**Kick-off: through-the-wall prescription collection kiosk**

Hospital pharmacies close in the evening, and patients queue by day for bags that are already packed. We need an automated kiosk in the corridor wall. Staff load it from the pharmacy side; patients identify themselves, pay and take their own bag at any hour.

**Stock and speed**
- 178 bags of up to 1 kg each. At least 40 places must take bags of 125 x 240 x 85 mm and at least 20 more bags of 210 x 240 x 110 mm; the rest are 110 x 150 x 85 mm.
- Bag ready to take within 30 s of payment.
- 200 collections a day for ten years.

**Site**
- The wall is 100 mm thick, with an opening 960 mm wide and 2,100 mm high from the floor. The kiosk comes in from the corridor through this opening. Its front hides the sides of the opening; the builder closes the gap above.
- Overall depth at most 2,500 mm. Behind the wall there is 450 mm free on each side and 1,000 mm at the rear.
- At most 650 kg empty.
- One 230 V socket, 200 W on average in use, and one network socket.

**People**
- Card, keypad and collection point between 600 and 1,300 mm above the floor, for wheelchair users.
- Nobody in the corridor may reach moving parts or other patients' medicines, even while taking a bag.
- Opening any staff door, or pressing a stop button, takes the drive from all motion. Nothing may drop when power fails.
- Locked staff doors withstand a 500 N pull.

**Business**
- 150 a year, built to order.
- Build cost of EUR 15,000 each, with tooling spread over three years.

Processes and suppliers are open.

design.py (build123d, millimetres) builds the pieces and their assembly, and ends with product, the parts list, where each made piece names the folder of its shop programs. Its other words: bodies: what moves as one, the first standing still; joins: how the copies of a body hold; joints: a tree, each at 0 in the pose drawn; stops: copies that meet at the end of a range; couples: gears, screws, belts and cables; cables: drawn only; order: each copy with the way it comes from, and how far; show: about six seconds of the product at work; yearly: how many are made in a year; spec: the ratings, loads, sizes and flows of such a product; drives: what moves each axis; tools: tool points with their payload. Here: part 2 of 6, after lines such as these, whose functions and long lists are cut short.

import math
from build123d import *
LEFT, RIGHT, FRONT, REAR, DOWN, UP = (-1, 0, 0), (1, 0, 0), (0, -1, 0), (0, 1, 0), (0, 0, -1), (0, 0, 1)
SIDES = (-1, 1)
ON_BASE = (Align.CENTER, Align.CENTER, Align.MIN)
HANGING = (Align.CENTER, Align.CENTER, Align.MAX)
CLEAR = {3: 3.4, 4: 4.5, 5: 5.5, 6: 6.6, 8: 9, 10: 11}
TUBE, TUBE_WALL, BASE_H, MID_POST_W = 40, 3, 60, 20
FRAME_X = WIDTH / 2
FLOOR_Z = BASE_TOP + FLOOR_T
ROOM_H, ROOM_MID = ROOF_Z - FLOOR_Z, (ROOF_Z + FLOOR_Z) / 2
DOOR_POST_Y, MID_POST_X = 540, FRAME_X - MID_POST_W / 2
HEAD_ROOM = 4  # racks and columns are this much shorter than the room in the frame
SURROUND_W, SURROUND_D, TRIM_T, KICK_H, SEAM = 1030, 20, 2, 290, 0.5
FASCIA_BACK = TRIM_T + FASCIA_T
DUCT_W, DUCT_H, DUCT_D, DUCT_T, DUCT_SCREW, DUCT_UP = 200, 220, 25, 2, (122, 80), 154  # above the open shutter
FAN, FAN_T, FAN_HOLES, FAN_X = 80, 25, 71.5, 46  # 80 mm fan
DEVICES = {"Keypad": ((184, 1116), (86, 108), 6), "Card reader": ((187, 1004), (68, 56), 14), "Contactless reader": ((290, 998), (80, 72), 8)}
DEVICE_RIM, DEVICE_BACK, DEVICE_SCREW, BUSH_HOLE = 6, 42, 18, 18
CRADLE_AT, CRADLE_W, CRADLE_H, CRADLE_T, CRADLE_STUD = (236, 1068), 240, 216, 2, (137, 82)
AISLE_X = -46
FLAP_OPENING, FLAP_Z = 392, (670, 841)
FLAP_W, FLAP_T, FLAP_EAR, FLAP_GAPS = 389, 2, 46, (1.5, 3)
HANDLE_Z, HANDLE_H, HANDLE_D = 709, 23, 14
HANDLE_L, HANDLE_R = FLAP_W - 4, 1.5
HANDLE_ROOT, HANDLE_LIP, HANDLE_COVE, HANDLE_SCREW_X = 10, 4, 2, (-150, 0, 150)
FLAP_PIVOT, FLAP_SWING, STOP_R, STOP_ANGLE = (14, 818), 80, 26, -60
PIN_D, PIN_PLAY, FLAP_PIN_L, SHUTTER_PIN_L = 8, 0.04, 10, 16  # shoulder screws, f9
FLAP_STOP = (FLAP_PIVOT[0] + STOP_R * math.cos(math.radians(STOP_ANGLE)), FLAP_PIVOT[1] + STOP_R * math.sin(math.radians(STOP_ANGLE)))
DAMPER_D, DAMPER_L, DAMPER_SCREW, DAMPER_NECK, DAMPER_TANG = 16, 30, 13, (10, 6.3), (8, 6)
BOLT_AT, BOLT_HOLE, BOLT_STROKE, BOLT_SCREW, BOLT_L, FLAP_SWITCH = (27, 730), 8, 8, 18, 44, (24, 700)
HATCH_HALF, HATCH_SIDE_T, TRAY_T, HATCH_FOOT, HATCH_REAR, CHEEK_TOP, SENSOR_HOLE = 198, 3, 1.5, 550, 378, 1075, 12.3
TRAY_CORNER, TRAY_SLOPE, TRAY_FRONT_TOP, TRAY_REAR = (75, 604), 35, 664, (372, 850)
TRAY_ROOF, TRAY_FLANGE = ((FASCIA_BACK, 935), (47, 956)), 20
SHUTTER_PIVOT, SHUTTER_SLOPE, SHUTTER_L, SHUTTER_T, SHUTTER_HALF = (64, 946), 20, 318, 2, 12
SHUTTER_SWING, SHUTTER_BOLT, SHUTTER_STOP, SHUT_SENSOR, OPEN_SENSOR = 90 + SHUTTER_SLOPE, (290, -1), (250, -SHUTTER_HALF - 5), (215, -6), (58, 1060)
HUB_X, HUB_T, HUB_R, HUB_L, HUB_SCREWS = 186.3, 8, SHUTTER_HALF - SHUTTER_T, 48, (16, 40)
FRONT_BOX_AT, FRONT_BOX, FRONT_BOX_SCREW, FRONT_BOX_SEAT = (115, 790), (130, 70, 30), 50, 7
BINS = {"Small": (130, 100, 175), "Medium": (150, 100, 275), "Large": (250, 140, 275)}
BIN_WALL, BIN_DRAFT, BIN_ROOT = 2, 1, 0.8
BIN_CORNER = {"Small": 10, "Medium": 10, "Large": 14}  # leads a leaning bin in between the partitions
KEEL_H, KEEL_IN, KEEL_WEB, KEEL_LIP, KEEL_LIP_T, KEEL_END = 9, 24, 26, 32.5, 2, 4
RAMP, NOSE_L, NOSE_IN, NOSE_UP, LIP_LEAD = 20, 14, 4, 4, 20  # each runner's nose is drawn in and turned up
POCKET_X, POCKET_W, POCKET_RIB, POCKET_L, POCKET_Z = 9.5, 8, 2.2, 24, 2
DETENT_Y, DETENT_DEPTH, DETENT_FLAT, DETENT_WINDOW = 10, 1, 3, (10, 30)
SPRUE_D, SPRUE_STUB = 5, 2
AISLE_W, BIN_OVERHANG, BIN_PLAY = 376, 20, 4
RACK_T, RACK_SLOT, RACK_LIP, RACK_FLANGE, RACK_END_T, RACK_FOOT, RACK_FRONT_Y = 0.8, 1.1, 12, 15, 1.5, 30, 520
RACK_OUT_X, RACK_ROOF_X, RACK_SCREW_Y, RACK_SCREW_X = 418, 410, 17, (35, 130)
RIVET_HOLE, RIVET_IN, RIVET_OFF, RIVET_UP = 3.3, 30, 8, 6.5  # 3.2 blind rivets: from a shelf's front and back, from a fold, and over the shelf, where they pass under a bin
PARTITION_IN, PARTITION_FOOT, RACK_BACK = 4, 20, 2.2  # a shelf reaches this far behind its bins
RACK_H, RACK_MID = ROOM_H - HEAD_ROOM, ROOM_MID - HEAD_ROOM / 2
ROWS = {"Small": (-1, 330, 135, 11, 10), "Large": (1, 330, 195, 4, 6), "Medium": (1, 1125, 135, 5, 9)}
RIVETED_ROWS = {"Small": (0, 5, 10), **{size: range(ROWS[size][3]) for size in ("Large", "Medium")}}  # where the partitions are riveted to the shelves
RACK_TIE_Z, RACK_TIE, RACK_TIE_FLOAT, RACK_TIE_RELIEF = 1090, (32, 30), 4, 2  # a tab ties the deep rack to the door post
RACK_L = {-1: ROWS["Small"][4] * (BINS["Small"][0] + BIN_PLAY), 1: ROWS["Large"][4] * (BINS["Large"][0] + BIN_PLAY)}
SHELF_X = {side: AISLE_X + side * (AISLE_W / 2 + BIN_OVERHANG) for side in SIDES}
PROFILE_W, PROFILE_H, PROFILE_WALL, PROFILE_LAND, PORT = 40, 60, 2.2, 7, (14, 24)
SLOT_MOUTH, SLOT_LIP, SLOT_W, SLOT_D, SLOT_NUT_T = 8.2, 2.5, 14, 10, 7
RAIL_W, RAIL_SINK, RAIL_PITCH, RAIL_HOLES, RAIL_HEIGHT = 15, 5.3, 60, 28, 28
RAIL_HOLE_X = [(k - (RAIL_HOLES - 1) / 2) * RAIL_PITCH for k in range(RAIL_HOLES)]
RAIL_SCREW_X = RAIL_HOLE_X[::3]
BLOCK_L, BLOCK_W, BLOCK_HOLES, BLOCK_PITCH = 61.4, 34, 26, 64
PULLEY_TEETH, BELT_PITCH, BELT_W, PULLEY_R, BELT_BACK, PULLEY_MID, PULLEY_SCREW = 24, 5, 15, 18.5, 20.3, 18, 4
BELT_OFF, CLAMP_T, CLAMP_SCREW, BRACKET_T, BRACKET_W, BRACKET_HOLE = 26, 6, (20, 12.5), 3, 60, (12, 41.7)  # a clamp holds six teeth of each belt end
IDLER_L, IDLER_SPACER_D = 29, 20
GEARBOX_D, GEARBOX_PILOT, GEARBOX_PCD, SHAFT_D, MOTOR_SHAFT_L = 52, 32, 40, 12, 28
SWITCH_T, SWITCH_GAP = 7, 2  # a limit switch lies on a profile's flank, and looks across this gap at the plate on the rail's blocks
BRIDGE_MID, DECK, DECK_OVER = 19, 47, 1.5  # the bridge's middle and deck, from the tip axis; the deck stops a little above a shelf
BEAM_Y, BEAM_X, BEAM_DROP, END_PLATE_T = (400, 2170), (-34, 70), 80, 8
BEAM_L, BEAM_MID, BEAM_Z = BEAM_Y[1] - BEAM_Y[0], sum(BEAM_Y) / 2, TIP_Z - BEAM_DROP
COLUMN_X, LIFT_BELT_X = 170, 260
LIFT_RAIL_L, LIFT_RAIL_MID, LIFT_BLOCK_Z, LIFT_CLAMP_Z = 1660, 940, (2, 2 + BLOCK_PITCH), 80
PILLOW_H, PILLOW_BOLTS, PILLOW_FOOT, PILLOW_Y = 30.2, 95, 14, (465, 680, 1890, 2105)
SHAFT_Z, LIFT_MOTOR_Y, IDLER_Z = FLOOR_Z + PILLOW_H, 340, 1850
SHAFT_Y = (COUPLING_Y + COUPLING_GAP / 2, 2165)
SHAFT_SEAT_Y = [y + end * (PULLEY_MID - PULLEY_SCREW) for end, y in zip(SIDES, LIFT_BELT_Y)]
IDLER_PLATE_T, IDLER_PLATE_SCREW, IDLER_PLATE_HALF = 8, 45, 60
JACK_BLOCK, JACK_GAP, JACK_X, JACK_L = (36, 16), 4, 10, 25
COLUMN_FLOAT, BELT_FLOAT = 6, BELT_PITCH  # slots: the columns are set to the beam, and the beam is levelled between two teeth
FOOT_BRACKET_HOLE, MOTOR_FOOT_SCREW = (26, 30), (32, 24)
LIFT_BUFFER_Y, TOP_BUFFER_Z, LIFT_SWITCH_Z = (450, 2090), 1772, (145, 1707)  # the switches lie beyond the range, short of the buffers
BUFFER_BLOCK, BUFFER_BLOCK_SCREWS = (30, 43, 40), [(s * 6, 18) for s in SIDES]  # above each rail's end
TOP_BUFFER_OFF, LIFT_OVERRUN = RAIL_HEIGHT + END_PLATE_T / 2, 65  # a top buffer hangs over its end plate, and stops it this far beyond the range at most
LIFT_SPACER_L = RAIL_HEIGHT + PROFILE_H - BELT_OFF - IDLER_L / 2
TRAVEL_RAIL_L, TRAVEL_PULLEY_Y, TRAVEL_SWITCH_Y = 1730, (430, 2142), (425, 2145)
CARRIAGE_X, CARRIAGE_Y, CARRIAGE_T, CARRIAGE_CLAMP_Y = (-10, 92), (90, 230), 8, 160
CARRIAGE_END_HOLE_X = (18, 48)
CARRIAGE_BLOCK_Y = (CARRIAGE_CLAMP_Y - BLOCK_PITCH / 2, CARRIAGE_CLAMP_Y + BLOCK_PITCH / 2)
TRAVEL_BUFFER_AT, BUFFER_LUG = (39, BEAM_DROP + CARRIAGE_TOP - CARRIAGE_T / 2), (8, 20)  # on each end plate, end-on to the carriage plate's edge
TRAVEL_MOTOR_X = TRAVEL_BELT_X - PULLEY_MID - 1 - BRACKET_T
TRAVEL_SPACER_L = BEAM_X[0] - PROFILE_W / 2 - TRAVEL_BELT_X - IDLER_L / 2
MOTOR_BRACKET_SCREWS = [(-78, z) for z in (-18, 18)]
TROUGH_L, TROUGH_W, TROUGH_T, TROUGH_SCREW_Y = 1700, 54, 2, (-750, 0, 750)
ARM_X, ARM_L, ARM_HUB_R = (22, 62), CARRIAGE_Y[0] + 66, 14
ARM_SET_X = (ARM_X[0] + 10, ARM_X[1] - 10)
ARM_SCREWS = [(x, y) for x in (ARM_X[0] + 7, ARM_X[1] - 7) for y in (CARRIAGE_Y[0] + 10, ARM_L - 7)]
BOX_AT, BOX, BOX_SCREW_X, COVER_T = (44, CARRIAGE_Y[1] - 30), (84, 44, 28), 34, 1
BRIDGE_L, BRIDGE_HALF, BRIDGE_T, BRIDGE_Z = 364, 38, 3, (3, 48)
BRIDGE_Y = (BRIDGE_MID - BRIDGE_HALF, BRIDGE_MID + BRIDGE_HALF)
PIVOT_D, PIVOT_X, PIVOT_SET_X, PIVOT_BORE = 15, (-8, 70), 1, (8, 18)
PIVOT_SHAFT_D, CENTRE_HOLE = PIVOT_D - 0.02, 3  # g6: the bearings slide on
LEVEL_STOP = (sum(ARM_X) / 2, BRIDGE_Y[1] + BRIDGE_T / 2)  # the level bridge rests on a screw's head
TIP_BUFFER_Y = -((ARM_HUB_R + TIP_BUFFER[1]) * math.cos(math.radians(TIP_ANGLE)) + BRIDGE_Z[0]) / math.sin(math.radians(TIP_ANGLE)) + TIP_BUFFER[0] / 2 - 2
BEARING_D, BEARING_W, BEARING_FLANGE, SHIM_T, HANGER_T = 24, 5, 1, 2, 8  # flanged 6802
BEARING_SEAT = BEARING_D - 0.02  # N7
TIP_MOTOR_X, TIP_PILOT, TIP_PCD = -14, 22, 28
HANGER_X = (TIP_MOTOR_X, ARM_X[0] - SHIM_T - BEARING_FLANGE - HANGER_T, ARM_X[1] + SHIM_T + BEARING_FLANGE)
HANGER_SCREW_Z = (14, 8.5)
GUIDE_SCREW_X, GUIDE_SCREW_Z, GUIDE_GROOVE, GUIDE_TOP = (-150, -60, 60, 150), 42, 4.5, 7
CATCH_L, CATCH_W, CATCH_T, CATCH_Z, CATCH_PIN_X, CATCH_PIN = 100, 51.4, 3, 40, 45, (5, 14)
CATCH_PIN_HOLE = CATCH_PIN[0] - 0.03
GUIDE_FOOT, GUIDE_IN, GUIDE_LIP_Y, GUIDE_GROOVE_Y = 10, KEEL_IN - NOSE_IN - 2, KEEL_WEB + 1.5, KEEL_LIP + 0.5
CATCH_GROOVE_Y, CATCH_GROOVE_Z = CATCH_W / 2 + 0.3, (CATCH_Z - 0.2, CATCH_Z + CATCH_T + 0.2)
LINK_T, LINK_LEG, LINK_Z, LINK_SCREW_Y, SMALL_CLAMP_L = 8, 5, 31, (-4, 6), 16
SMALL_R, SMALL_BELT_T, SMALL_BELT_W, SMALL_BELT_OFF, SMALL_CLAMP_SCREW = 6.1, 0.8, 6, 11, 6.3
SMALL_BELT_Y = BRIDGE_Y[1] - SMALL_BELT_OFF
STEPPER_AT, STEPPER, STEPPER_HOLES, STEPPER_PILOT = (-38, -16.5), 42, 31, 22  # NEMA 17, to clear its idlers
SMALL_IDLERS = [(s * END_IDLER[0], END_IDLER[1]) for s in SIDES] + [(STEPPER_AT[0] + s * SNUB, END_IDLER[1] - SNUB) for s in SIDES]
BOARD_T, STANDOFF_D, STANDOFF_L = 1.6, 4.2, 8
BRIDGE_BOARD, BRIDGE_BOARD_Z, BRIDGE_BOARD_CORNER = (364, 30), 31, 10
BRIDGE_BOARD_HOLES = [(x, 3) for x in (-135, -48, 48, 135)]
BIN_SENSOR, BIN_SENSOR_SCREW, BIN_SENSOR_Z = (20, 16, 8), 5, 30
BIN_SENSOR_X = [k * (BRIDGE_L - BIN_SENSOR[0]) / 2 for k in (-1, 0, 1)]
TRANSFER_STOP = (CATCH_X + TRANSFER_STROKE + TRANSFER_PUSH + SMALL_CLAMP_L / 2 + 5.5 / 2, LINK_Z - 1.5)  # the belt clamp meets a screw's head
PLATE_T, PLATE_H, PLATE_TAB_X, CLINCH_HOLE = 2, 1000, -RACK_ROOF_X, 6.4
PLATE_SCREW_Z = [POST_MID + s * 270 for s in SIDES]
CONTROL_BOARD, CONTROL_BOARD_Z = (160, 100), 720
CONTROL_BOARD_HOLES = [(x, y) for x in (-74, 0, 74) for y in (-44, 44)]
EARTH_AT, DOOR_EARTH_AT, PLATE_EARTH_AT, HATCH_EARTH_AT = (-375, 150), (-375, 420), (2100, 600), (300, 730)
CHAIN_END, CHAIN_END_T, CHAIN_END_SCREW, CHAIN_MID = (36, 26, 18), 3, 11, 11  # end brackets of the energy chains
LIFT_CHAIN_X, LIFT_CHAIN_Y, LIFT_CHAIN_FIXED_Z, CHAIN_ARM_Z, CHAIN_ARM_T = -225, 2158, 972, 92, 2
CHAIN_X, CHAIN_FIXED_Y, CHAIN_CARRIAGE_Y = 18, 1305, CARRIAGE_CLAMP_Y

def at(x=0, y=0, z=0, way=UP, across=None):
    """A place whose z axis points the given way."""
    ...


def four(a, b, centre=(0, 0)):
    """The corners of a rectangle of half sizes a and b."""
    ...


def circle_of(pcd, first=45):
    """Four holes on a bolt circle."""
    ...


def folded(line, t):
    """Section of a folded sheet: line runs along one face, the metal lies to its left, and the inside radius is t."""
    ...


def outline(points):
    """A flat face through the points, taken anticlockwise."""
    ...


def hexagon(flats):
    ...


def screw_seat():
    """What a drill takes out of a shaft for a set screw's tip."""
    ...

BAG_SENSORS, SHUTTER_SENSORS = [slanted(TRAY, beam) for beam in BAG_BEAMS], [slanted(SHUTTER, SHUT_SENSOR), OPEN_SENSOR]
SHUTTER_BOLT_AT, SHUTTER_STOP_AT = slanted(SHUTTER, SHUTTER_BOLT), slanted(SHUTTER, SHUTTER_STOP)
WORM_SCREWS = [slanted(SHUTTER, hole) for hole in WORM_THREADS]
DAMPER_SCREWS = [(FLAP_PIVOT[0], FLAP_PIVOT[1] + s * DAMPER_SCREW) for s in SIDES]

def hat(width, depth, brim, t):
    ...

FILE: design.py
def make_screen_duct():
    with BuildPart() as duct:
        extrude(hat(DUCT_W, DUCT_D, 34, DUCT_T), amount=DUCT_H / 2, both=True)
        with Locations(*[at(x, 0, z, FRONT) for x, z in four(*DUCT_SCREW)]):
            Hole(CLEAR[4] / 2, 5)
        with BuildSketch(Plane.XZ.offset(-DUCT_D)):
            with Locations(*[(s * FAN_X, 0) for s in SIDES]):
                Circle(FAN / 2 - 2)
                with Locations(*four(FAN_HOLES / 2, FAN_HOLES / 2)):
                    Circle(4 / 2)  # M4
        extrude(amount=-DUCT_T, mode=Mode.SUBTRACT)
    return duct.part


DEVICE_SCREWS = [(x + s * DEVICE_SCREW, z) for (x, z), _, _ in DEVICES.values() for s in SIDES]


def make_terminal_cradle():
    depth = DEVICE_BACK - FASCIA_BACK
    with BuildPart() as cradle:
        extrude(hat(CRADLE_W, depth, 28, CRADLE_T), amount=CRADLE_H / 2, both=True)
        with Locations(*[at(x, 0, z, FRONT) for x, z in four(*CRADLE_STUD)], *[at(x - CRADLE_AT[0], depth, z - CRADLE_AT[1], FRONT) for x, z in DEVICE_SCREWS]):
            Hole(CLEAR[4] / 2, 5)
        with Locations(*[at(x - CRADLE_AT[0], depth, z - CRADLE_AT[1], FRONT) for (x, z), _, _ in DEVICES.values()]):
            Hole(BUSH_HOLE / 2, 5)  # for the plugs
    return cradle.part


# Hatch

def damper_tang(play):
    """Two flats turn a damper's shaft with the flap."""
    with BuildSketch() as section:
        Circle((DAMPER_TANG[0] + play) / 2)
        Rectangle(DAMPER_D, DAMPER_TANG[1] + play, mode=Mode.INTERSECT)
    return section.sketch


def make_flap():
    w, y, t = FLAP_W / 2, TRIM_T + FLAP_EAR, FLAP_T
    low, high = FLAP_Z[0] + FLAP_GAPS[0], FLAP_Z[1] - FLAP_GAPS[1]
    slack = math.degrees((0.3 + PIN_PLAY) / 2 / STOP_R)
    with BuildPart() as flap:
        extrude(Plane.XY.offset(low) * folded([(-w, y), (-w, TRIM_T), (w, TRIM_T), (w, y)], t), amount=high - low, dir=UP)
        with BuildSketch(Plane.YZ):
            add(outline([(y - 26, low), (y, low), (y, low + 26)]))
            with Locations(FLAP_PIVOT):
                add(damper_tang(0.2))
            with Locations(BOLT_AT):
                Circle(BOLT_HOLE / 2)
            SlotArc(Edge.make_circle(STOP_R, Plane(FLAP_PIVOT), STOP_ANGLE + slack, STOP_ANGLE + FLAP_SWING - slack), PIN_D + 0.3)  # both stops
        extrude(amount=w, both=True, mode=Mode.SUBTRACT)
        with Locations(*[at(x, TRIM_T, HANDLE_Z - HANDLE_ROOT / 2, FRONT) for x in HANDLE_SCREW_X]):
            Hole(CLEAR[4] / 2, 5)
    return flap.part


def make_flap_handle():
    """A bar with a rebate behind it for the fingers."""
    back = HANDLE_LIP - HANDLE_D
    with BuildPart() as handle:
        with BuildSketch(Plane.YZ) as section:
            add(outline([(0, 0), (-HANDLE_D, 0), (-HANDLE_D, -HANDLE_H), (back, -HANDLE_H), (back, -HANDLE_ROOT), (0, -HANDLE_ROOT)]))
            cove, *corners = section.vertices().filter_by(lambda v: v.X < -1).sort_by_distance((back, -HANDLE_ROOT, 0))
            fillet(corners, HANDLE_R)
            fillet(section.vertices().sort_by_distance(cove)[0], HANDLE_COVE)
        extrude(amount=HANDLE_L / 2, both=True)
        with Locations(*[at(x, 0, -HANDLE_ROOT / 2, REAR) for x in HANDLE_SCREW_X]):
            Hole(4 / 2, 8)  # M4
    return handle.part


def hatch_side(bolts, *more):
    """bolts: where its solenoids sit; more: the centres and size of each further set of holes."""
    (front, eave), (ridge_y, ridge_z) = TRAY_ROOF
    with BuildPart() as side:
        with BuildSketch(Plane.YZ) as shape:
            add(outline([(front, HATCH_FOOT), (80, HATCH_FOOT), (HATCH_REAR, 760), (HATCH_REAR, 900), (85, CHEEK_TOP), (ridge_y, CHEEK_TOP), (ridge_y, ridge_z + 2), (front, eave + 2)]))
            fillet(shape.vertices().filter_by(lambda v: v.X > ridge_y + 1), 6)
            for centres, hole in (([FLAP_PIVOT], DAMPER_NECK[0] + 0.5), (DAMPER_SCREWS, 3), ([FLAP_STOP], 6.2), (BAG_SENSORS, SENSOR_HOLE), ([SHUTTER_STOP_AT], 6),
                                  (bolts, 6.5), ([(y, z + s * BOLT_SCREW) for y, z in bolts for s in SIDES], 3), *more):
                with Locations(*centres):
                    Circle(hole / 2, mode=Mode.SUBTRACT)
        extrude(amount=HATCH_SIDE_T / 2, both=True)
    return side.part


def make_left_hatch_side():
    return hatch_side([BOLT_AT, SHUTTER_BOLT_AT], ([SHUTTER_PIVOT], 6.2), (SHUTTER_SENSORS, SENSOR_HOLE), ([HATCH_EARTH_AT], CLEAR[6]),
                      ([(FRONT_BOX_AT[0] + s * FRONT_BOX_SCREW, FRONT_BOX_AT[1]) for s in SIDES], 4))


def make_right_hatch_side():
    return hatch_side([SHUTTER_BOLT_AT], ([SHUTTER_PIVOT], 14), (WORM_SCREWS, CLEAR[4]), ([FLAP_SWITCH], SENSOR_HOLE))


def make_tray_floor():
    (y, z), top, rise = TRAY_CORNER, TRAY_FRONT_TOP, math.tan(math.radians(TRAY_SLOPE))
    line = [TRAY_REAR, (TRAY_REAR[0], z + (TRAY_REAR[0] - y) * rise), TRAY_CORNER, (y - (top - z) * rise, top), (FASCIA_BACK, top), (FASCIA_BACK, top - TRAY_FLANGE)]
    with BuildPart() as floor:
        extrude(Plane.YZ * folded(line, TRAY_T), amount=HATCH_HALF, both=True)
    return floor.part


def make_tray_roof():
    eave, ridge = TRAY_ROOF
    with BuildPart() as roof:
        extrude(Plane.YZ * folded([ridge, eave, (eave[0], eave[1] - TRAY_FLANGE)], TRAY_T), amount=HATCH_HALF, both=True)
    return roof.part


def make_shutter():
    """A pan, drawn about its pivot. Shut, it rests on two screw heads and a bolt stands in each side flange."""
    w, h, t, start = FLAP_W / 2, SHUTTER_HALF, SHUTTER_T, 8
    with BuildPart() as shutter:
        extrude(Plane.XZ.offset(-start) * folded([(w, -h), (w, h), (-w, h), (-w, -h)], t), amount=SHUTTER_L - 2 * t - start, dir=REAR)
        extrude(Plane.YZ * folded([(SHUTTER_L, -h), (SHUTTER_L, h), (-HUB_R, h)], t), amount=w - 2 * t, both=True)
        with Locations(*[at(s * w, *SHUTTER_BOLT, RIGHT) for s in SIDES]):
            Hole(BOLT_HOLE / 2, 2 * t)
        with Locations(*[(s * HUB_X, y, h) for s in SIDES for y in HUB_SCREWS]):
            Hole(CLEAR[4] / 2, 2 * t)
    return shutter.part


def make_shutter_hub():
    """One is set on the motor's shaft; the other turns on a shoulder screw."""
    with BuildPart() as hub:
        with BuildSketch(Plane.YZ):
            with Locations((-HUB_R, 0)):
                RectangleRounded(HUB_R + HUB_L, 2 * HUB_R, 2, align=(Align.MIN, Align.CENTER))
            Circle(PIN_D / 2, mode=Mode.SUBTRACT)  # reamed
        extrude(amount=HUB_T / 2, both=True)
        with Locations(*[(0, y, HUB_R) for y in HUB_SCREWS]):
            Hole(4 / 2, 2 * HUB_R)  # M4
        with Locations(at(0, 0, -HUB_R, DOWN)):
            Hole(5 / 2, HUB_R - 1)  # M5
    return hub.part


# Racks and bins

def shelf_depth(size):
    return BINS[size][2] - BIN_OVERHANG + RACK_BACK


def partition_y(size):
    """Where the partitions stand, from the rack's middle."""
    side, count, pitch = ROWS[size][0], ROWS[size][4], BINS[size][0] + BIN_PLAY
    return [k * pitch - RACK_L[side] / 2 for k in range(1, count + 1) if k * pitch < RACK_L[side]]


def bay_y(size):
    """Where the bins stand, from the rack's middle."""
    side, count = ROWS[size][0], ROWS[size][4]
    return [(k + 0.5) * (BINS[size][0] + BIN_PLAY) - RACK_L[side] / 2 for k in range(count)]


def end_rivet_x(size):
    return RIVET_IN, shelf_depth(size) - RIVET_IN


def shelf(size):
    """Its ends are folded down for their rivets. Each bay has a window, into which its bin's detent drops."""
    t, half, back = RACK_T, RACK_L[ROWS[size][0]] / 2, shelf_depth(size) - RACK_T
    with BuildPart() as sheet:
        extrude(Plane.XZ * folded([(back, RACK_FLANGE), (back, 0), (0, 0), (0, -RACK_LIP)], t), amount=half - 2 * t, both=True)
        extrude(Plane.YZ.offset(2 * t) * folded([(half, -RACK_FLANGE), (half, 0), (-half, 0), (-half, -RACK_FLANGE)], t), amount=back - 3 * t, dir=RIGHT)
        with Locations(*[(back, y, 0) for y in partition_y(size)]):
            Box(back, RACK_SLOT, 4 * RACK_LIP, mode=Mode.SUBTRACT)
            Box(2 * PARTITION_IN, 4 * t, 4 * RACK_LIP, mode=Mode.SUBTRACT)  # leads the partition in, and clears its fold
        with Locations(*[(BINS[size][2] / 2 - BIN_OVERHANG, y, 0) for y in bay_y(size)]):
            Box(*DETENT_WINDOW, 4 * t, mode=Mode.SUBTRACT)
        with Locations(*[at(x, s * half, -RIVET_OFF, REAR) for x in end_rivet_x(size) for s in SIDES], *[at(back, y + RIVET_OFF, RIVET_UP, RIGHT) for y in partition_y(size)]):
            Hole(RIVET_HOLE / 2, 2 * t)
    return sheet.part


def partition(size):
    """It slides onto the shelves from behind, until its flange lies on their backs.
    The small and the large bins' partitions stand on the floor; the large ones carry the medium shelves too."""
    t, back, (lowest, pitch, rows) = RACK_T, shelf_depth(size) - RACK_T, ROWS[size][1:4]
    foot = -PARTITION_FOOT if size == "Medium" else FLOOR_Z - lowest
    top = ROWS["Medium"][1] - t - lowest if size == "Large" else (rows - 1) * pitch + BINS[size][1] - 10
    flange_top = top - PARTITION_FOOT - 5 if size == "Large" else top
    with BuildPart() as sheet:
        with BuildSketch(Plane.XZ) as shape:
            with Locations((PARTITION_IN, foot)):
                Rectangle(back - 2 * PARTITION_IN, top - foot, align=Align.MIN)
            fillet(shape.vertices().group_by(Axis.X)[0], 3)
            with Locations(*[(0, k * pitch - t) for k in range(rows)]):
                Rectangle(back / 2, RACK_SLOT, align=Align.MIN, mode=Mode.SUBTRACT)
            if size == "Large":
                with Locations((LIFT_BELT_X - SHELF_X[1], SHAFT_Z - lowest)):
                    Circle(20 / 2, mode=Mode.SUBTRACT)  # for the cross shaft
        extrude(amount=t / 2, both=True)
        extrude(Plane.XY.offset(foot) * folded([(back - PARTITION_IN, -t / 2), (back + 2 * t, -t / 2), (back + 2 * t, RACK_FLANGE)], t), amount=flange_top - foot, dir=UP)
        with Locations(*[at(back + t, RIVET_OFF, k * pitch + RIVET_UP, RIGHT) for k in RIVETED_ROWS[size]]):
            Hole(RIVET_HOLE / 2, 2 * t)
    return sheet.part


def end_rivets(side):
    """Where the shelves are riveted to a rack's end: from the shelves' front, and from its middle height."""
    return [(x, lowest + k * pitch - RIVET_OFF - RACK_MID) for size, (on, lowest, pitch, rows, _) in ROWS.items() if on == side for k in range(rows) for x in end_rivet_x(size)]


def rack_end(side, end):
    """Front (-1) or rear (1) end of a rack, screwed to the floor and shimmed to the roof. Its rivet holes set the shelves' heights."""
    h, t, front, way = RACK_H / 2, RACK_END_T, abs(SHELF_X[side]), -side * end
    line = [(way * y, z) for y, z in ((RACK_FOOT, h), (-t, h), (-t, -h), (RACK_FOOT, -h))]
    with BuildPart() as sheet:
        extrude(Plane.YZ * folded(line[::way], t), amount=RACK_OUT_X - front, dir=RIGHT)
        with Locations(*[(x, way * RACK_SCREW_Y, -h) for x in RACK_SCREW_X], (RACK_ROOF_X - front, way * RACK_SCREW_Y, h)):
            Hole(CLEAR[5] / 2, 5)
        with Locations(*[at(x, 0, z, FRONT) for x, z in end_rivets(side)]):
            Hole(RIVET_HOLE / 2, 5)
        if side > 0:
            with Locations(at(LIFT_BELT_X - front, 0, SHAFT_Z - RACK_MID, FRONT)):
                Hole(20 / 2, 5)  # for the cross shaft
        elif end > 0:
            with Locations(*[at(-PLATE_TAB_X - front, 0, z - RACK_MID, FRONT) for z in PLATE_SCREW_Z]):
                Hole(CLEAR[5] / 2, 5)  # for the electrics plate
    return sheet.part


def bin_outside(size):
    """The box without its hollow: widest at the rim."""
    w, h, l = BINS[size]
    with BuildPart() as box:
        with BuildSketch(Plane.XY.offset(KEEL_H + h)):
            RectangleRounded(l, w, BIN_CORNER[size], align=(Align.MIN, Align.CENTER))
        extrude(amount=-h, taper=BIN_DRAFT)
    return box.part


def bin_hollow(size):
    w, h, l = BINS[size]
    with BuildPart() as hollow:
        with BuildSketch(Plane.XY.offset(KEEL_H + h)):
            with Locations((l / 2, 0)):
                RectangleRounded(l - 2 * BIN_WALL, w - 2 * BIN_WALL, BIN_CORNER[size] - BIN_WALL)
        extrude(amount=BIN_WALL - h, taper=BIN_DRAFT)
        fillet(hollow.faces().sort_by(Axis.Z)[0].edges(), 1)
    return hollow.part


def lip_root(side):
    """The radius between a runner and its lip."""
    with BuildSketch() as root:
        with Locations((side * (KEEL_WEB + BIN_ROOT / 2), KEEL_LIP_T + BIN_ROOT / 2)):
            Rectangle(BIN_ROOT, BIN_ROOT)
        with Locations((side * (KEEL_WEB + BIN_ROOT), KEEL_LIP_T + BIN_ROOT)):
            Circle(BIN_ROOT, mode=Mode.SUBTRACT)
    return root.sketch

def moulded_bin(size):
    """Open box on two lipped runners, alike at both ends. The catch pin enters the pocket between two ribs; two fins in the middle are its detent."""
    l, lean, run = BINS[size][2], 0.2, 1 / math.tan(math.radians(RAMP))
    neck, heel, rooted = KEEL_END + NOSE_L, KEEL_END + NOSE_UP * run, KEEL_END + NOSE_L + LIP_LEAD / 5
    web = [(KEEL_IN - lean, KEEL_H), (KEEL_IN, 0), (KEEL_WEB, 0), (KEEL_WEB, KEEL_H)]
    lip = [(neck, KEEL_WEB), (neck + LIP_LEAD, KEEL_LIP), (l - neck - LIP_LEAD, KEEL_LIP), (l - neck, KEEL_WEB)]
    with BuildPart() as box:
        for s in SIDES:
            section = Plane.YZ * outline([(s * y, z) for y, z in web])
            extrude(Pos(neck, 0, 0) * section, amount=l - 2 * neck, dir=RIGHT)
            for x, way in ((neck, -1), (l - neck, 1)):
                extrude(Pos(x, 0, 0) * section, amount=math.hypot(NOSE_L, NOSE_IN), dir=Vector(way * NOSE_L, -s * NOSE_IN, 0).normalized())
            extrude(outline([(x, s * y) for x, y in lip]), amount=KEEL_LIP_T, dir=UP)
            extrude(Plane.YZ.offset(rooted) * lip_root(s), amount=l - 2 * rooted, dir=RIGHT)
        side_view = [(KEEL_END, KEEL_H), (KEEL_END + lean, NOSE_UP), (heel, 0), (l - heel, 0), (l - KEEL_END - lean, NOSE_UP), (l - KEEL_END, KEEL_H)]
        extrude(Plane.XZ * outline(side_view), amount=KEEL_LIP + 1, both=True, mode=Mode.INTERSECT)
        add(bin_outside(size))
        add(bin_hollow(size), mode=Mode.SUBTRACT)
        with BuildSketch(Plane.XY.offset(KEEL_H)):
            with Locations(*[(x + s * (POCKET_W + POCKET_RIB) / 2, 0) for x in (POCKET_X, l - POCKET_X) for s in SIDES]):
                Rectangle(POCKET_RIB, POCKET_L)
        extrude(amount=POCKET_Z - KEEL_H, taper=BIN_DRAFT)
        fin = ((KEEL_H, DETENT_FLAT + 2 * (KEEL_H + DETENT_DEPTH) * run, BIN_WALL), (-DETENT_DEPTH, DETENT_FLAT, BIN_WALL - 2 * lean))
        for s in SIDES:
            loft([Pos(l / 2, s * DETENT_Y, z) * outline([(-a / 2, -b / 2), (a / 2, -b / 2), (a / 2, b / 2), (-a / 2, b / 2)]) for z, a, b in fin], ruled=True)
        underside = box.faces().filter_by(Plane.XY).filter_by_position(Axis.Z, KEEL_H - 0.1, KEEL_H + 0.1).sort_by(SortBy.AREA)[-1]
        fillet([edge for root in underside.inner_wires() for edge in root.edges()], BIN_ROOT)
        with Locations((l / 2, 0, KEEL_H - SPRUE_STUB)):  # what the drill leaves of the sprue
            Cylinder(SPRUE_D / 2, SPRUE_STUB, align=ON_BASE)
            Cone(SPRUE_D / 2, 0, 0.3 * SPRUE_D, align=ON_BASE, mode=Mode.SUBTRACT)
    return box.part


def make_small_shelf():
    return shelf("Small")


def make_small_partition():
    return partition("Small")


def make_small_bin():
    return moulded_bin("Small")


def make_medium_shelf():
    return shelf("Medium")


def make_medium_partition():
    return partition("Medium")


def make_medium_bin():
    return moulded_bin("Medium")


def make_large_shelf():
    return shelf("Large")


def make_large_partition():
    return partition("Large")


def make_large_bin():
    return moulded_bin("Large")


def make_shallow_rack_front_end():
    return rack_end(-1, -1)


def make_shallow_rack_rear_end():
    return rack_end(-1, 1)


def make_deep_rack_front_end():
    """Its tab is screwed to the door post, and keeps the rack from swaying along the aisle."""
    t, face, z, (length, height) = RACK_END_T, FRAME_X - MID_POST_W - SHELF_X[1], RACK_TIE_Z - RACK_MID, RACK_TIE
    with BuildPart() as sheet:
        add(rack_end(1, -1))
        with Locations((face, 0, z)):
            Box(6 * t, 4 * t, height + 2 * RACK_TIE_RELIEF, mode=Mode.SUBTRACT)
        extrude(Plane.XY.offset(z) * folded([(face - 3 * t, -t), (face, -t), (face, length)], t), amount=height / 2, both=True)
        with BuildSketch(Plane.YZ.offset(face)):
            with Locations((DOOR_POST_Y - RACK_FRONT_Y, z)):
                SlotCenterToCenter(RACK_TIE_FLOAT, CLEAR[5])
        extrude(amount=-t, mode=Mode.SUBTRACT)
    return sheet.part


def make_deep_rack_rear_end():
    return rack_end(1, 1)


# Lift and travel

def profile_section():
    """40 x 60 extrusion: a thick land for the rail on top, three T-slots and four screw ports."""
    w, h, boss = PROFILE_W / 2, PROFILE_H / 2, 11
    mouths = (Location((0, -h), 0), Location((w, 0), 90), Location((-w, 0), -90))
    low = (Align.CENTER, Align.MIN)
    with BuildSketch() as hollow:
        Rectangle(PROFILE_W - 2 * PROFILE_WALL, PROFILE_H - 2 * boss)
        with Locations((0, -h + boss)):
            Rectangle(PROFILE_W - 2 * boss, PROFILE_H - boss - PROFILE_LAND, align=low)
        with Locations(*mouths):
            Rectangle(SLOT_W + 2 * PROFILE_WALL, SLOT_D + PROFILE_WALL, align=low, mode=Mode.SUBTRACT)
    with BuildSketch() as section:
        RectangleRounded(PROFILE_W, PROFILE_H, 1.5)
        add(hollow.sketch, mode=Mode.SUBTRACT)
        with Locations(*mouths):
            Rectangle(SLOT_MOUTH, SLOT_D, align=low, mode=Mode.SUBTRACT)
            with Locations((0, SLOT_LIP)):
                Rectangle(SLOT_W, SLOT_D - SLOT_LIP, align=low, mode=Mode.SUBTRACT)
        with Locations(*four(*PORT)):
            Circle(4.2 / 2, mode=Mode.SUBTRACT)
    return section.sketch


def make_lift_column():
    with BuildPart() as column:
        extrude(profile_section(), amount=ROOM_H - HEAD_ROOM)
        with Locations(*[at(0, PROFILE_H / 2, LIFT_RAIL_MID + x - FLOOR_Z, REAR) for x in RAIL_SCREW_X]):
            Hole(4 / 2, 10)  # M4
        with Locations(*[at(x, PROFILE_H / 2, TOP_BUFFER_Z + z - FLOOR_Z, REAR) for x, z in BUFFER_BLOCK_SCREWS]):
            Hole(5 / 2, 10)  # M5
    return column.part


def make_buffer_block():
    """Stands out from a column, and holds a buffer end-on to the rising beam."""
    with BuildPart() as block:
        Box(*BUFFER_BLOCK, align=(Align.CENTER, Align.MIN, Align.CENTER))
        with Locations(*[at(x, BUFFER_BLOCK[1], z - BUFFER_BLOCK[2] / 2, REAR) for x, z in BUFFER_BLOCK_SCREWS]):
            Hole(CLEAR[5] / 2)
        with Locations(at(0, TOP_BUFFER_OFF, -BUFFER_BLOCK[2] / 2, DOWN)):
            Hole(6 / 2, 10)  # M6
    return block.part


def beam(rail_holes):
    with BuildPart() as length:
        extrude(Plane.XZ * profile_section(), amount=BEAM_L / 2, both=True)
        with Locations(*[at(x, s * BEAM_L / 2, z, (0, s, 0)) for x, z in four(*PORT) for s in SIDES]):
            Hole(5 / 2, 15)  # M5
        if rail_holes:
            with Locations(*[(0, y, PROFILE_H / 2) for y in rail_holes]):
                Hole(4 / 2, 10)  # M4
    return length.part


def make_rail_beam():
    return beam(RAIL_SCREW_X)


def make_chain_beam():
    return beam([])


def make_column_bracket():
    foot, leg = FOOT_BRACKET_HOLE
    with BuildPart() as bracket:
        extrude(Plane.XZ * folded([(-foot - 12, 0), (0, 0), (0, leg + 12)], BRACKET_T), amount=15, both=True)
        with Locations(at(0, 0, leg, RIGHT)):
            Hole(CLEAR[6] / 2, 5)
        with BuildSketch():
            with Locations((-foot, 0)):
                SlotCenterToCenter(COLUMN_FLOAT, CLEAR[6], rotation=90)
        extrude(amount=BRACKET_T, mode=Mode.SUBTRACT)
    return bracket.part


def make_idler_plate():
    reach, h = LIFT_BELT_X - COLUMN_X, IDLER_PLATE_HALF
    with BuildPart() as plate:
        with BuildSketch(Plane.XZ) as shape:
            add(outline([(-18, -h), (18, -h), (reach + 18, -20), (reach + 18, 20), (18, h), (-18, h)]))
            fillet(shape.vertices(), 5)
            with Locations(*[(0, s * IDLER_PLATE_SCREW) for s in SIDES]):
                Circle(CLEAR[6] / 2, mode=Mode.SUBTRACT)
            with Locations((reach, 0)):
                Circle(8.4 / 2, mode=Mode.SUBTRACT)
        extrude(amount=IDLER_PLATE_T / 2, both=True)
    return plate.part


def make_jack_block():
    """Sits under an idler plate; its two screws raise the plate to tension the belt, and keep it there."""
    with BuildPart() as block:
        with BuildSketch(Plane.XZ):
            RectangleRounded(*JACK_BLOCK, 2)
            Circle(CLEAR[6] / 2, mode=Mode.SUBTRACT)
        extrude(amount=IDLER_PLATE_T / 2, both=True)
        with Locations(*[(s * JACK_X, 0, JACK_BLOCK[1] / 2) for s in SIDES]):
            Hole(4 / 2, JACK_BLOCK[1])  # M4
    return block.part


def sleeve(outside, bore, length):
    with BuildPart() as turned:
        Cylinder(outside / 2, length, align=ON_BASE)
        chamfer(turned.edges().filter_by(GeomType.CIRCLE), 0.5)
        Hole(bore / 2)
    return turned.part


def make_lift_idler_spacer():
    return sleeve(IDLER_SPACER_D, 8.2, LIFT_SPACER_L)


def make_travel_idler_spacer():
    return sleeve(IDLER_SPACER_D, 8.2, TRAVEL_SPACER_L)


def make_cross_shaft():
    with BuildPart() as shaft:
        Cylinder(SHAFT_D / 2, SHAFT_Y[1] - SHAFT_Y[0], align=ON_BASE)  # ground bar, h7
        with Locations(*[at(SHAFT_D / 2, 0, y - SHAFT_Y[0], RIGHT) for y in SHAFT_SEAT_Y]):
            add(screw_seat(), mode=Mode.SUBTRACT)
    return shaft.part


def gearbox_seat():
    with BuildSketch() as seat:
        Circle(GEARBOX_PILOT / 2 + 0.1)
        with Locations(*circle_of(GEARBOX_PCD)):
            Circle(5.3 / 2)
    return seat.sketch


def make_lift_motor_bracket():
    with BuildPart() as bracket:
        extrude(Plane.YZ * folded([(0, 2 * PILLOW_H), (0, 0), (MOTOR_FOOT_SCREW[1] + 12, 0)], BRACKET_T), amount=MOTOR_FOOT_SCREW[0] + 12, both=True)
        extrude(Pos(0, 0, PILLOW_H) * (Plane.XZ * gearbox_seat()), amount=5, both=True, mode=Mode.SUBTRACT)
        with Locations(*[(s * MOTOR_FOOT_SCREW[0], MOTOR_FOOT_SCREW[1]) for s in SIDES]):
            Hole(CLEAR[6] / 2, 5)
    return bracket.part


def make_travel_motor_bracket():
    back = BEAM_Y[1] + END_PLATE_T + BRACKET_T - TRAVEL_PULLEY_Y[1]
    reach = MOTOR_BRACKET_SCREWS[0][0] - TRAVEL_MOTOR_X
    with BuildPart() as bracket:
        extrude(folded([(reach + 14, back), (0, back), (0, -28)], BRACKET_T), amount=PROFILE_H / 2, both=True)
        extrude(Plane.YZ * gearbox_seat(), amount=5, both=True, mode=Mode.SUBTRACT)
        with Locations(*[at(reach, back, z, REAR) for _, z in MOTOR_BRACKET_SCREWS]):
            Hole(CLEAR[5] / 2, 5)
    return bracket.part


BEAM_SCREWS = [p for x in BEAM_X for p in four(*PORT, (x, 0))]
LIFT_BLOCK_SCREWS = [p for z in LIFT_BLOCK_Z for p in four(BLOCK_HOLES / 2, BLOCK_HOLES / 2, (COLUMN_X, z))]
LIFT_CLAMP_X = LIFT_BELT_X - BELT_BACK


def make_end_plate():
    """Its upright is the target of both of the lift's limit switches, and meets the top buffer. Its lug holds a buffer for the carriage."""
    h, left, step, top = PROFILE_H / 2 + 2, TRAVEL_MOTOR_X + 8, COLUMN_X - PROFILE_W / 2 - SWITCH_T, LIFT_CLAMP_Z + BRACKET_W / 2 + 2
    (x, z), (rim, root) = TRAVEL_BUFFER_AT, BUFFER_LUG
    lug = [(x + root, h), (x + rim, z + rim), (x - rim, z + rim), (x - rim, h)]
    with BuildPart() as plate:
        with BuildSketch(Plane.XZ) as shape:
            add(outline([(left, -h), (COLUMN_X + 36, -h), (LIFT_CLAMP_X, 0), (LIFT_CLAMP_X, top), (step, top), (step, h + 20), (step - 20, h), *lug, (left, h)]))
            fillet(shape.vertices(), 4)
            for centres, hole in ((BEAM_SCREWS, CLEAR[5]), (LIFT_BLOCK_SCREWS, CLEAR[4]), (MOTOR_BRACKET_SCREWS, 5), ([TRAVEL_BUFFER_AT], 4),
                                  ([(LIFT_CLAMP_X - BRACKET_HOLE[1], LIFT_CLAMP_Z + s * BRACKET_HOLE[0]) for s in SIDES], 4)):
                with Locations(*centres):
                    Circle(hole / 2, mode=Mode.SUBTRACT)
        extrude(amount=END_PLATE_T / 2, both=True)
    return plate.part


def make_belt_bracket():
    """The belt's back lies under the foot; the leg is screwed to what the belt moves."""
    with BuildPart() as bracket:
        extrude(Plane.YZ * folded([(-18, 0), (BELT_OFF, 0), (BELT_OFF, BRACKET_HOLE[1] + 6)], BRACKET_T), amount=BRACKET_W / 2, both=True)
        with Locations(*four(*CLAMP_SCREW)):
            Hole(CLEAR[4] / 2, 5)
        with BuildSketch(Plane.XZ.offset(-BELT_OFF)):
            with Locations(*[(s * BRACKET_HOLE[0], BRACKET_HOLE[1]) for s in SIDES]):
                SlotCenterToCenter(BELT_FLOAT, CLEAR[4])
        extrude(amount=BRACKET_T, mode=Mode.SUBTRACT)
    return bracket.part


def make_chain_trough():
    h = PROFILE_H / 2
    with BuildPart() as trough:
        extrude(Plane.XZ * folded([(-TROUGH_W, 16 - h), (-TROUGH_W, -h), (0, -h), (0, 12)], TROUGH_T), amount=TROUGH_L / 2, both=True)
        with Locations(*[at(0, y, 0, RIGHT) for y in TROUGH_SCREW_Y]):
            Hole(CLEAR[6] / 2, 5)
        with Locations(*[(CHAIN_X - BEAM_X[1] + PROFILE_W / 2, CHAIN_FIXED_Y + s * CHAIN_END_SCREW - BEAM_MID, -h) for s in SIDES]):
            Hole(CLEAR[4] / 2, 5)
    return trough.part


CHAIN_ARM_Y = BEAM_Y[1] + END_PLATE_T + BRACKET_T


def make_chain_arm():
    """Reaches over the travel motor to the lift's energy chain."""
    t, face, right, low, high = CHAIN_ARM_T, LIFT_CHAIN_X - CHAIN_MID, MOTOR_BRACKET_SCREWS[0][0] + 14, -PROFILE_H / 2, CHAIN_ARM_Z + 22
    with BuildPart() as arm:
        extrude(Plane.XY.offset(low) * folded([(face, LIFT_CHAIN_Y - 15), (face, CHAIN_ARM_Y), (right, CHAIN_ARM_Y)], t), amount=high - low, dir=UP)
        with BuildSketch(Plane.XZ.offset(-CHAIN_ARM_Y - t)):
            add(outline([(face - t, low), (right - 32, low), (right - 96, 34), (face - t, 34)]))
            add(outline([(right, high), (face + 36, high), (right, 60)]))
        extrude(amount=50, mode=Mode.SUBTRACT)
        with Locations(*[at(x, CHAIN_ARM_Y, z, REAR) for x, z in MOTOR_BRACKET_SCREWS]):
            Hole(CLEAR[5] / 2, 5)
        with Locations(*[at(face, LIFT_CHAIN_Y, CHAIN_ARM_Z + s * CHAIN_END_SCREW, RIGHT) for s in SIDES]):
            Hole(CLEAR[4] / 2, 5)
    return arm.part


# Carriage

CARRIAGE_BLOCK_SCREWS = [p for y in CARRIAGE_BLOCK_Y for p in four(BLOCK_HOLES / 2, BLOCK_HOLES / 2, (BEAM_X[0] - AISLE_X, y))]
BOX_SCREWS = [(BOX_AT[0] + s * BOX_SCREW_X, BOX_AT[1] + s * 14) for s in SIDES]
CHAIN_HOLE = (CHAIN_X - AISLE_X, BOX_AT[1])
CHAIN_END_SCREWS = [(CHAIN_HOLE[0], CHAIN_CARRIAGE_Y + s * CHAIN_END_SCREW) for s in SIDES]


def make_carriage_plate():
    with BuildPart() as plate:
        with BuildSketch():
            with Locations((CARRIAGE_X[0], CARRIAGE_Y[0])):
                RectangleRounded(CARRIAGE_X[1] - CARRIAGE_X[0], CARRIAGE_Y[1] - CARRIAGE_Y[0], 4, align=Align.MIN)
            for centres, hole in ((ARM_SCREWS, 5), (BOX_SCREWS + CHAIN_END_SCREWS, 4), ([CHAIN_HOLE], 18)):
                with Locations(*centres):
                    Circle(hole / 2, mode=Mode.SUBTRACT)
        extrude(amount=-CARRIAGE_T)
        with Locations(*CARRIAGE_BLOCK_SCREWS):
            CounterSinkHole(CLEAR[4] / 2, 9 / 2, CARRIAGE_T, 90)
        with Locations(*[at(CARRIAGE_X[0], CARRIAGE_CLAMP_Y + s * BRACKET_HOLE[0], -CARRIAGE_T / 2, LEFT) for s in SIDES]):
            Hole(4 / 2, 10)  # M4
        with Locations(*[at(x, CARRIAGE_Y[1], -CARRIAGE_T / 2, REAR) for x in CARRIAGE_END_HOLE_X]):
            Hole(5 / 2, 8)  # M5, left free
    return plate.part


def arm_section():
    with BuildSketch() as section:
        Circle(ARM_HUB_R)
        Rectangle(ARM_L, ARM_HUB_R, align=(Align.MIN, Align.MAX))
        fillet(section.vertices().sort_by_distance((ARM_HUB_R, 0, 0))[0], 10)
    return section.sketch


def make_carriage_arm():
    with BuildPart() as arm:
        extrude(Plane.YZ.offset(ARM_X[0]) * arm_section(), amount=ARM_X[1] - ARM_X[0])
        with Locations(*[at(x, 0, 0, way) for x, way in zip(ARM_X, (LEFT, RIGHT))]):
            CounterSinkHole(PIVOT_D / 2, PIVOT_D / 2 + 0.5, ARM_X[1] - ARM_X[0], 90)
        with Locations(*[(x, y, 0) for x, y in ARM_SCREWS]):
            Hole(CLEAR[5] / 2, ARM_HUB_R)
        with Locations(*[(x, 0, ARM_HUB_R) for x in ARM_SET_X]):
            Hole(5 / 2, ARM_HUB_R - 2)  # M5
        with Locations(at(*LEVEL_STOP), at(LEVEL_STOP[0], TIP_BUFFER_Y, -ARM_HUB_R, DOWN)):
            Hole(3 / 2, 7)  # M3
    return arm.part


def make_carriage_cover():
    l, w, h = BOX[0] / 2 + 2, BOX[1] / 2 + 2 * COVER_T, BOX[2] + COVER_T
    with BuildPart() as cover:
        extrude(Plane.YZ * folded([(w, 1), (w, h), (-w, h), (-w, 1)], COVER_T), amount=l, both=True)
        with Locations(*[(x - BOX_AT[0], y - BOX_AT[1], h) for x, y in BOX_SCREWS]):
            Hole(CLEAR[4] / 2, 5)
    return cover.part


# Bridge

def make_pivot_shaft():
    length = PIVOT_X[1] - PIVOT_X[0]
    with BuildPart() as shaft:
        Cylinder(PIVOT_SHAFT_D / 2, length, align=ON_BASE)  # ground
        chamfer(shaft.edges().filter_by(GeomType.CIRCLE), 0.5)
        Cylinder(PIVOT_BORE[0] / 2, PIVOT_BORE[1], align=ON_BASE, mode=Mode.SUBTRACT)
        with Locations((0, 0, length)):
            Cone(0, CENTRE_HOLE * math.tan(math.radians(30)), CENTRE_HOLE, align=HANGING, mode=Mode.SUBTRACT)
        with Locations(at(PIVOT_D / 2, 0, PIVOT_SET_X - PIVOT_X[0], RIGHT)):
            Hole(5 / 2, PIVOT_D / 2 - 1)  # M5
        with Locations(*[at(PIVOT_D / 2, 0, x - PIVOT_X[0], RIGHT) for x in ARM_SET_X]):
            add(screw_seat(), mode=Mode.SUBTRACT)
    return shaft.part


def hanger_section():
    """Its rear part is low, so that the belt and its clamp pass over it."""
    front, rear = BRIDGE_Y
    with BuildSketch() as section:
        Circle(-front)
        add(outline([(front, 0), (0, 0), (0, BRIDGE_Z[0]), (rear, BRIDGE_Z[0]), (rear, 14), (30, 14), (22, 22), (front, 22)]))
        fillet([section.vertices().sort_by_distance(p)[0] for p in ((-front, BRIDGE_Z[0], 0), (30, 14, 0), (22, 22, 0))], 6)
    return section.sketch


def hanger(bore, screws):
    with BuildPart() as plate:
        extrude(Plane.YZ * hanger_section(), amount=HANGER_T)
        with Locations(at(0, 0, 0, LEFT), at(HANGER_T, 0, 0, RIGHT)):
            CounterSinkHole(bore / 2, bore / 2 + 0.3, HANGER_T, 90)
        with Locations(*[at(HANGER_T / 2, y, z, way) for y, z, way in zip(BRIDGE_Y, HANGER_SCREW_Z, (FRONT, REAR))]):
            Hole(4 / 2, 9)  # M4
        if screws:
            with Locations(*[at(HANGER_T, y, z, RIGHT) for y, z in screws]):
                Hole(3.2 / 2, HANGER_T)
    return plate.part


def make_bearing_hanger():
    return hanger(BEARING_SEAT, [])


def make_motor_hanger():
    return hanger(TIP_PILOT + 0.1, circle_of(TIP_PCD, 0))


def bridge_side(screw_z):
    l, (low, high) = BRIDGE_L / 2, BRIDGE_Z
    with BuildSketch() as side:
        add(outline([(-l, high), (-l, low + 12), (12 - l, low), (l - 12, low), (l, low + 12), (l, high)]))
        with Locations(*[(x + HANGER_T / 2, screw_z) for x in HANGER_X]):
            Circle(4.2 / 2, mode=Mode.SUBTRACT)
        with Locations(*[(x, GUIDE_SCREW_Z) for x in GUIDE_SCREW_X]):
            Circle(3.2 / 2, mode=Mode.SUBTRACT)
    return side.sketch


BIN_SENSOR_SCREWS = [(x + s * BIN_SENSOR_SCREW, BIN_SENSOR_Z) for x in BIN_SENSOR_X for s in SIDES]


def make_bridge_front():
    with BuildPart() as plate:
        with BuildSketch(Plane.XZ):
            add(bridge_side(HANGER_SCREW_Z[0]))
            with Locations(*BIN_SENSOR_SCREWS):
                Circle(3 / 2, mode=Mode.SUBTRACT)  # M3
        extrude(amount=BRIDGE_T)
    return plate.part


def make_bridge_rear():
    with BuildPart() as plate:
        with BuildSketch(Plane.XZ):
            add(bridge_side(HANGER_SCREW_Z[1]))
            with Locations(STEPPER_AT):
                RectangleRounded(STEPPER + 4, STEPPER + 4, 4)
                Circle(STEPPER_PILOT / 2 + 0.75, mode=Mode.SUBTRACT)
                with Locations(*four(STEPPER_HOLES / 2, STEPPER_HOLES / 2)):
                    SlotCenterToCenter(1.2, CLEAR[3], rotation=90, mode=Mode.SUBTRACT)  # the motor slides down to tension the belt
            with Locations(*SMALL_IDLERS):
                Circle(4 / 2, mode=Mode.SUBTRACT)  # M4
            with Locations(*[(s * TRANSFER_STOP[0], TRANSFER_STOP[1]) for s in SIDES]):
                Circle(3 / 2, mode=Mode.SUBTRACT)  # M3
            with Locations(*[(x, BRIDGE_BOARD_Z + z) for x, z in BRIDGE_BOARD_HOLES]):
                Circle(STANDOFF_D / 2, mode=Mode.SUBTRACT)
        extrude(amount=-BRIDGE_T)
    return plate.part


def make_bin_guide():
    """The catch runs in the lower groove, a bin's lip in the upper one."""
    (low, high), foot, top = CATCH_GROOVE_Z, DECK - GUIDE_FOOT, DECK + GUIDE_TOP
    with BuildPart() as guide:
        with BuildSketch(Plane.YZ):
            add(outline([(GUIDE_IN, foot), (BRIDGE_HALF, foot), (BRIDGE_HALF, top), (GUIDE_LIP_Y, top), (GUIDE_LIP_Y, DECK + GUIDE_GROOVE), (GUIDE_GROOVE_Y, DECK + GUIDE_GROOVE),
                         (GUIDE_GROOVE_Y, DECK), (GUIDE_IN, DECK), (GUIDE_IN, high), (CATCH_GROOVE_Y, high), (CATCH_GROOVE_Y, low), (GUIDE_IN, low)]))
        extrude(amount=BRIDGE_L / 2, both=True)
        with Locations(*[at(x, BRIDGE_HALF, GUIDE_SCREW_Z, REAR) for x in GUIDE_SCREW_X]):
            Hole(2.2 / 2, 8)
    return guide.part


def make_catch():
    with BuildPart() as catch:
        with BuildSketch():
            RectangleRounded(CATCH_L, CATCH_W, 4)
            with Locations(*[(s * CATCH_PIN_X, 0) for s in SIDES]):
                Circle(CATCH_PIN_HOLE / 2, mode=Mode.SUBTRACT)  # reamed tight for a dowel
            with Locations(*[(0, y) for y in LINK_SCREW_Y]):
                Circle(CLEAR[3] / 2, mode=Mode.SUBTRACT)
        extrude(amount=CATCH_T)
    return catch.part


def make_catch_link():
    belt = SMALL_BELT_Y - BRIDGE_MID
    with BuildPart() as link:
        with BuildSketch(Plane.YZ) as shape:
            add(outline([(-9, LINK_Z), (-9, CATCH_Z), (11, CATCH_Z), (15, LINK_Z + LINK_LEG), (BRIDGE_HALF - 0.5, LINK_Z + LINK_LEG), (BRIDGE_HALF - 0.5, LINK_Z)]))
            fillet(shape.vertices(), 1)
        extrude(amount=LINK_T / 2, both=True)
        with Locations(*[(0, y, CATCH_Z) for y in (*LINK_SCREW_Y, *[belt + s * SMALL_CLAMP_SCREW for s in SIDES])]):
            Hole(3 / 2)  # M3
    return link.part


def bridge_board_outline():
    l, h, c = BRIDGE_BOARD[0] / 2, BRIDGE_BOARD[1] / 2, BRIDGE_BOARD_CORNER
    return [(-l, h), (-l, c - h), (c - l, -h), (l - c, -h), (l, c - h), (l, h)]


def make_bridge_board():
    with BuildPart() as board:
        extrude(outline(bridge_board_outline()), amount=BOARD_T)
        with Locations(*BRIDGE_BOARD_HOLES):
            Hole(3.2 / 2)
    return board.part


def make_controller_board():
    with BuildPart() as board:
        Box(*CONTROL_BOARD, BOARD_T, align=ON_BASE)
        with Locations(*CONTROL_BOARD_HOLES):
            Hole(3.2 / 2)
    return board.part


# Standard parts

KEY = {3: 2.5, 4: 3, 5: 4, 6: 5, 8: 6, 10: 8}


def cap_screw(d, length):
    with BuildPart() as screw:
        Cylinder({3: 5.5, 4: 7, 5: 8.5, 6: 10, 8: 13, 10: 16}[d] / 2, d, align=ON_BASE)
        Cylinder(d / 2, length, align=HANGING)
        extrude(Plane.XY.offset(d) * hexagon(KEY[d]), amount=-0.55 * d, mode=Mode.SUBTRACT)
    return screw.part


def button_screw(d, length):
    r, h = {3: 5.7, 4: 7.6, 5: 9.5, 6: 10.5}[d] / 2, 0.55 * d
    with BuildPart() as screw:
        with BuildSketch(Plane.XZ):
            with BuildLine():
                Polyline((0.45 * r, h), (0, h), (0, -length), (d / 2, -length), (d / 2, 0), (r, 0), (r, 0.15 * h))
                ThreePointArc((r, 0.15 * h), (0.77 * r, 0.66 * h), (0.45 * r, h))
            make_face()
        revolve(axis=Axis.Z)
        extrude(Plane.XY.offset(h) * hexagon({3: 2, 4: 2.5, 5: 3, 6: 4}[d]), amount=-0.6 * h, mode=Mode.SUBTRACT)
    return screw.part


def countersunk_screw(d, length):
    with BuildPart() as screw:
        Cone(d / 2, 1.12 * d, 0.62 * d, align=HANGING)
        Cylinder(d / 2, length, align=HANGING)
        extrude(hexagon(2.5), amount=-1.5, mode=Mode.SUBTRACT)
    return screw.part


def set_screw(d, length):
    with BuildPart() as screw:
        Cylinder(d / 2, length, align=HANGING)
        chamfer(screw.edges().filter_by(GeomType.CIRCLE).sort_by(Axis.Z)[0], 0.12 * d)
        extrude(hexagon(d / 2), amount=-0.4 * d, mode=Mode.SUBTRACT)
    return screw.part


def make_tapping_screw():
    with BuildPart() as screw:
        revolve(Plane.XZ * outline([(0, -9.5), (0.3, -9.5), (1.45, -7.2), (1.45, 0), (2.75, 0), (2.75, 1.4), (1.8, 2.4), (0, 2.4)]), Axis.Z)
        with Locations(Location((0, 0, 2.4), 0), Location((0, 0, 2.4), 90)):
            Box(2.8, 0.6, 2.4, mode=Mode.SUBTRACT)
    return screw.part


def shoulder_screw(length):
    tip, r = -length - 11, (PIN_D - PIN_PLAY) / 2
    with BuildPart() as screw:
        revolve(Plane.XZ * outline([(0, tip), (3, tip), (3, -length), (r, -length), (r, 0), (6.5, 0), (6.5, 5.5), (0, 5.5)]), Axis.Z)
        extrude(Plane.XY.offset(5.5) * hexagon(4), amount=-3.3, mode=Mode.SUBTRACT)
    return screw.part


def blind_rivet(grip):
    """As set: its mandrel has swollen the far end."""
    return turned((0, 0.4), (1, 0.4), (1, 1.3), (2.2, 1), (3.35, 0.45), (3.35, 0), (1.6, 0), (1.6, -grip), (2.3, -grip), (2.3, -grip - 1.3), (1.7, -grip - 3.2), (0, -grip - 3.2))


def nut(d, flats, height, flange=0):
    with BuildPart() as part:
        extrude(hexagon(flats), amount=height)
        if flange:
            Cylinder(flange / 2, 1, align=ON_BASE)
        Hole(d / 2)
    return part.part


def nyloc_nut(d, flats, height, insert):
    with BuildPart() as part:
        extrude(hexagon(flats), amount=height)
        with Locations((0, 0, height)):
            Cone(0.47 * flats, 0.4 * flats, insert, align=ON_BASE)
        Hole(d / 2)
    return part.part


def weld_stud(d, length):
    with BuildPart() as stud:
        Cylinder(d / 2 + 0.75, 1, align=ON_BASE)
        Cylinder(d / 2, length, align=ON_BASE)
    return stud.part

def ring(outside, bore, length):
    with BuildPart() as part:
        Cylinder(outside / 2, length, align=ON_BASE)
        if bore:
            Hole(bore / 2)
    return part.part


def turned(*points):
    """A bought round part, from its half section."""
    with BuildPart() as part:
        revolve(Plane.XZ * outline(list(points)), Axis.Z)
    return part.part


def slot_nut(d):
    with BuildPart() as part:
        with Locations((0, 0, -SLOT_LIP)):
            Box(18, SLOT_W - 0.6, SLOT_NUT_T, align=HANGING)
        Hole(d / 2, 10)
    return part.part


def make_levelling_foot():
    with BuildPart() as foot:
        add(turned((0, 0), (30, 0), (30, 4), (14, 12), (8, 12), (8, 85), (0, 85)))
        extrude(Plane.XY.offset(12) * hexagon(17), amount=8)
    return foot.part


def rubber_buffer(d, height, thread, stud):
    return turned((0, -stud), (thread / 2, -stud), (thread / 2, 0), (d / 2, 0), (d / 2, height - 2), (d / 2 - 2, height), (0, height))


def rail_section(play=0):
    w, waist = RAIL_W / 2 + play, RAIL_W / 2 - 2 + play
    half = [(w, 0), (w, 4), (waist, 6), (waist, 8.5), (w, 10.5 - play), (w, RAIL_W + play)]
    return outline(half + [(-y, z) for y, z in half[::-1]])


def guide_rail(length):
    with BuildPart() as rail:
        extrude(Plane.YZ * rail_section(), amount=length / 2, both=True)
        with Locations(*[(x, 0, RAIL_W) for x in RAIL_HOLE_X]):
            CounterBoreHole(CLEAR[4] / 2, 7.5 / 2, RAIL_SINK, RAIL_W)
    return rail.part


def make_guide_block():
    with BuildPart() as block:
        with Locations((0, 0, 4.3)):
            Box(39.4, BLOCK_W, RAIL_HEIGHT - 4.3, align=ON_BASE)
            Box(BLOCK_L, BLOCK_W - 1, RAIL_HEIGHT - 5, align=ON_BASE)
        extrude(Plane.YZ * rail_section(0.05), amount=BLOCK_L, both=True, mode=Mode.SUBTRACT)
        with Locations(*[(x, y, RAIL_HEIGHT) for x, y in four(BLOCK_HOLES / 2, BLOCK_HOLES / 2)]):
            Hole(4 / 2, 5)
    return block.part


def make_timing_pulley():
    with BuildPart() as pulley:
        add(turned((6, 0), (13.5, 0), (13.5, 8), (21, 8), (21, 9.5), (PULLEY_R, 9.5), (PULLEY_R, 26.5), (21, 26.5), (21, 28), (6, 28)))
        with BuildSketch(Plane.XY.offset(9.5)):
            with PolarLocations(PULLEY_R - 0.6, PULLEY_TEETH):
                Circle(1.55)
        extrude(amount=17, mode=Mode.SUBTRACT)
        with Locations(at(13.5, 0, PULLEY_SCREW, RIGHT), at(0, 13.5, PULLEY_SCREW, REAR)):
            Hole(5 / 2, 10)
    return pulley.part


def make_idler_wheel():
    return turned((7.05, -10), (21, -10), (21, -8.5), (PULLEY_R, -8.5), (PULLEY_R, 8.5), (21, 8.5), (21, 10), (7.05, 10))


def make_idler_sleeve():
    l = IDLER_L / 2
    return turned((4.1, -l), (9, -l), (9, -10.1), (7, -10.1), (7, 10.1), (9, 10.1), (9, l), (4.1, l))


def timing_belt(centres):
    """Its back and cords; the teeth lie in the pulleys' grooves"""
    with BuildPart() as belt:
        with BuildSketch():
            with Locations((centres / 2, 0)):
                SlotCenterToCenter(centres, 2 * BELT_BACK)
                SlotCenterToCenter(centres, 2 * PULLEY_R, mode=Mode.SUBTRACT)
        extrude(amount=BELT_W / 2, both=True)
    return belt.part


def belt_clamp(l, w, t, belt, screws, hole):
    with BuildPart() as clamp:
        Box(l, w, t, align=HANGING)
        Box(l, belt[0] + 0.4, belt[1], align=HANGING, mode=Mode.SUBTRACT)
        with Locations(*screws):
            Hole(hole / 2, t)
    return clamp.part
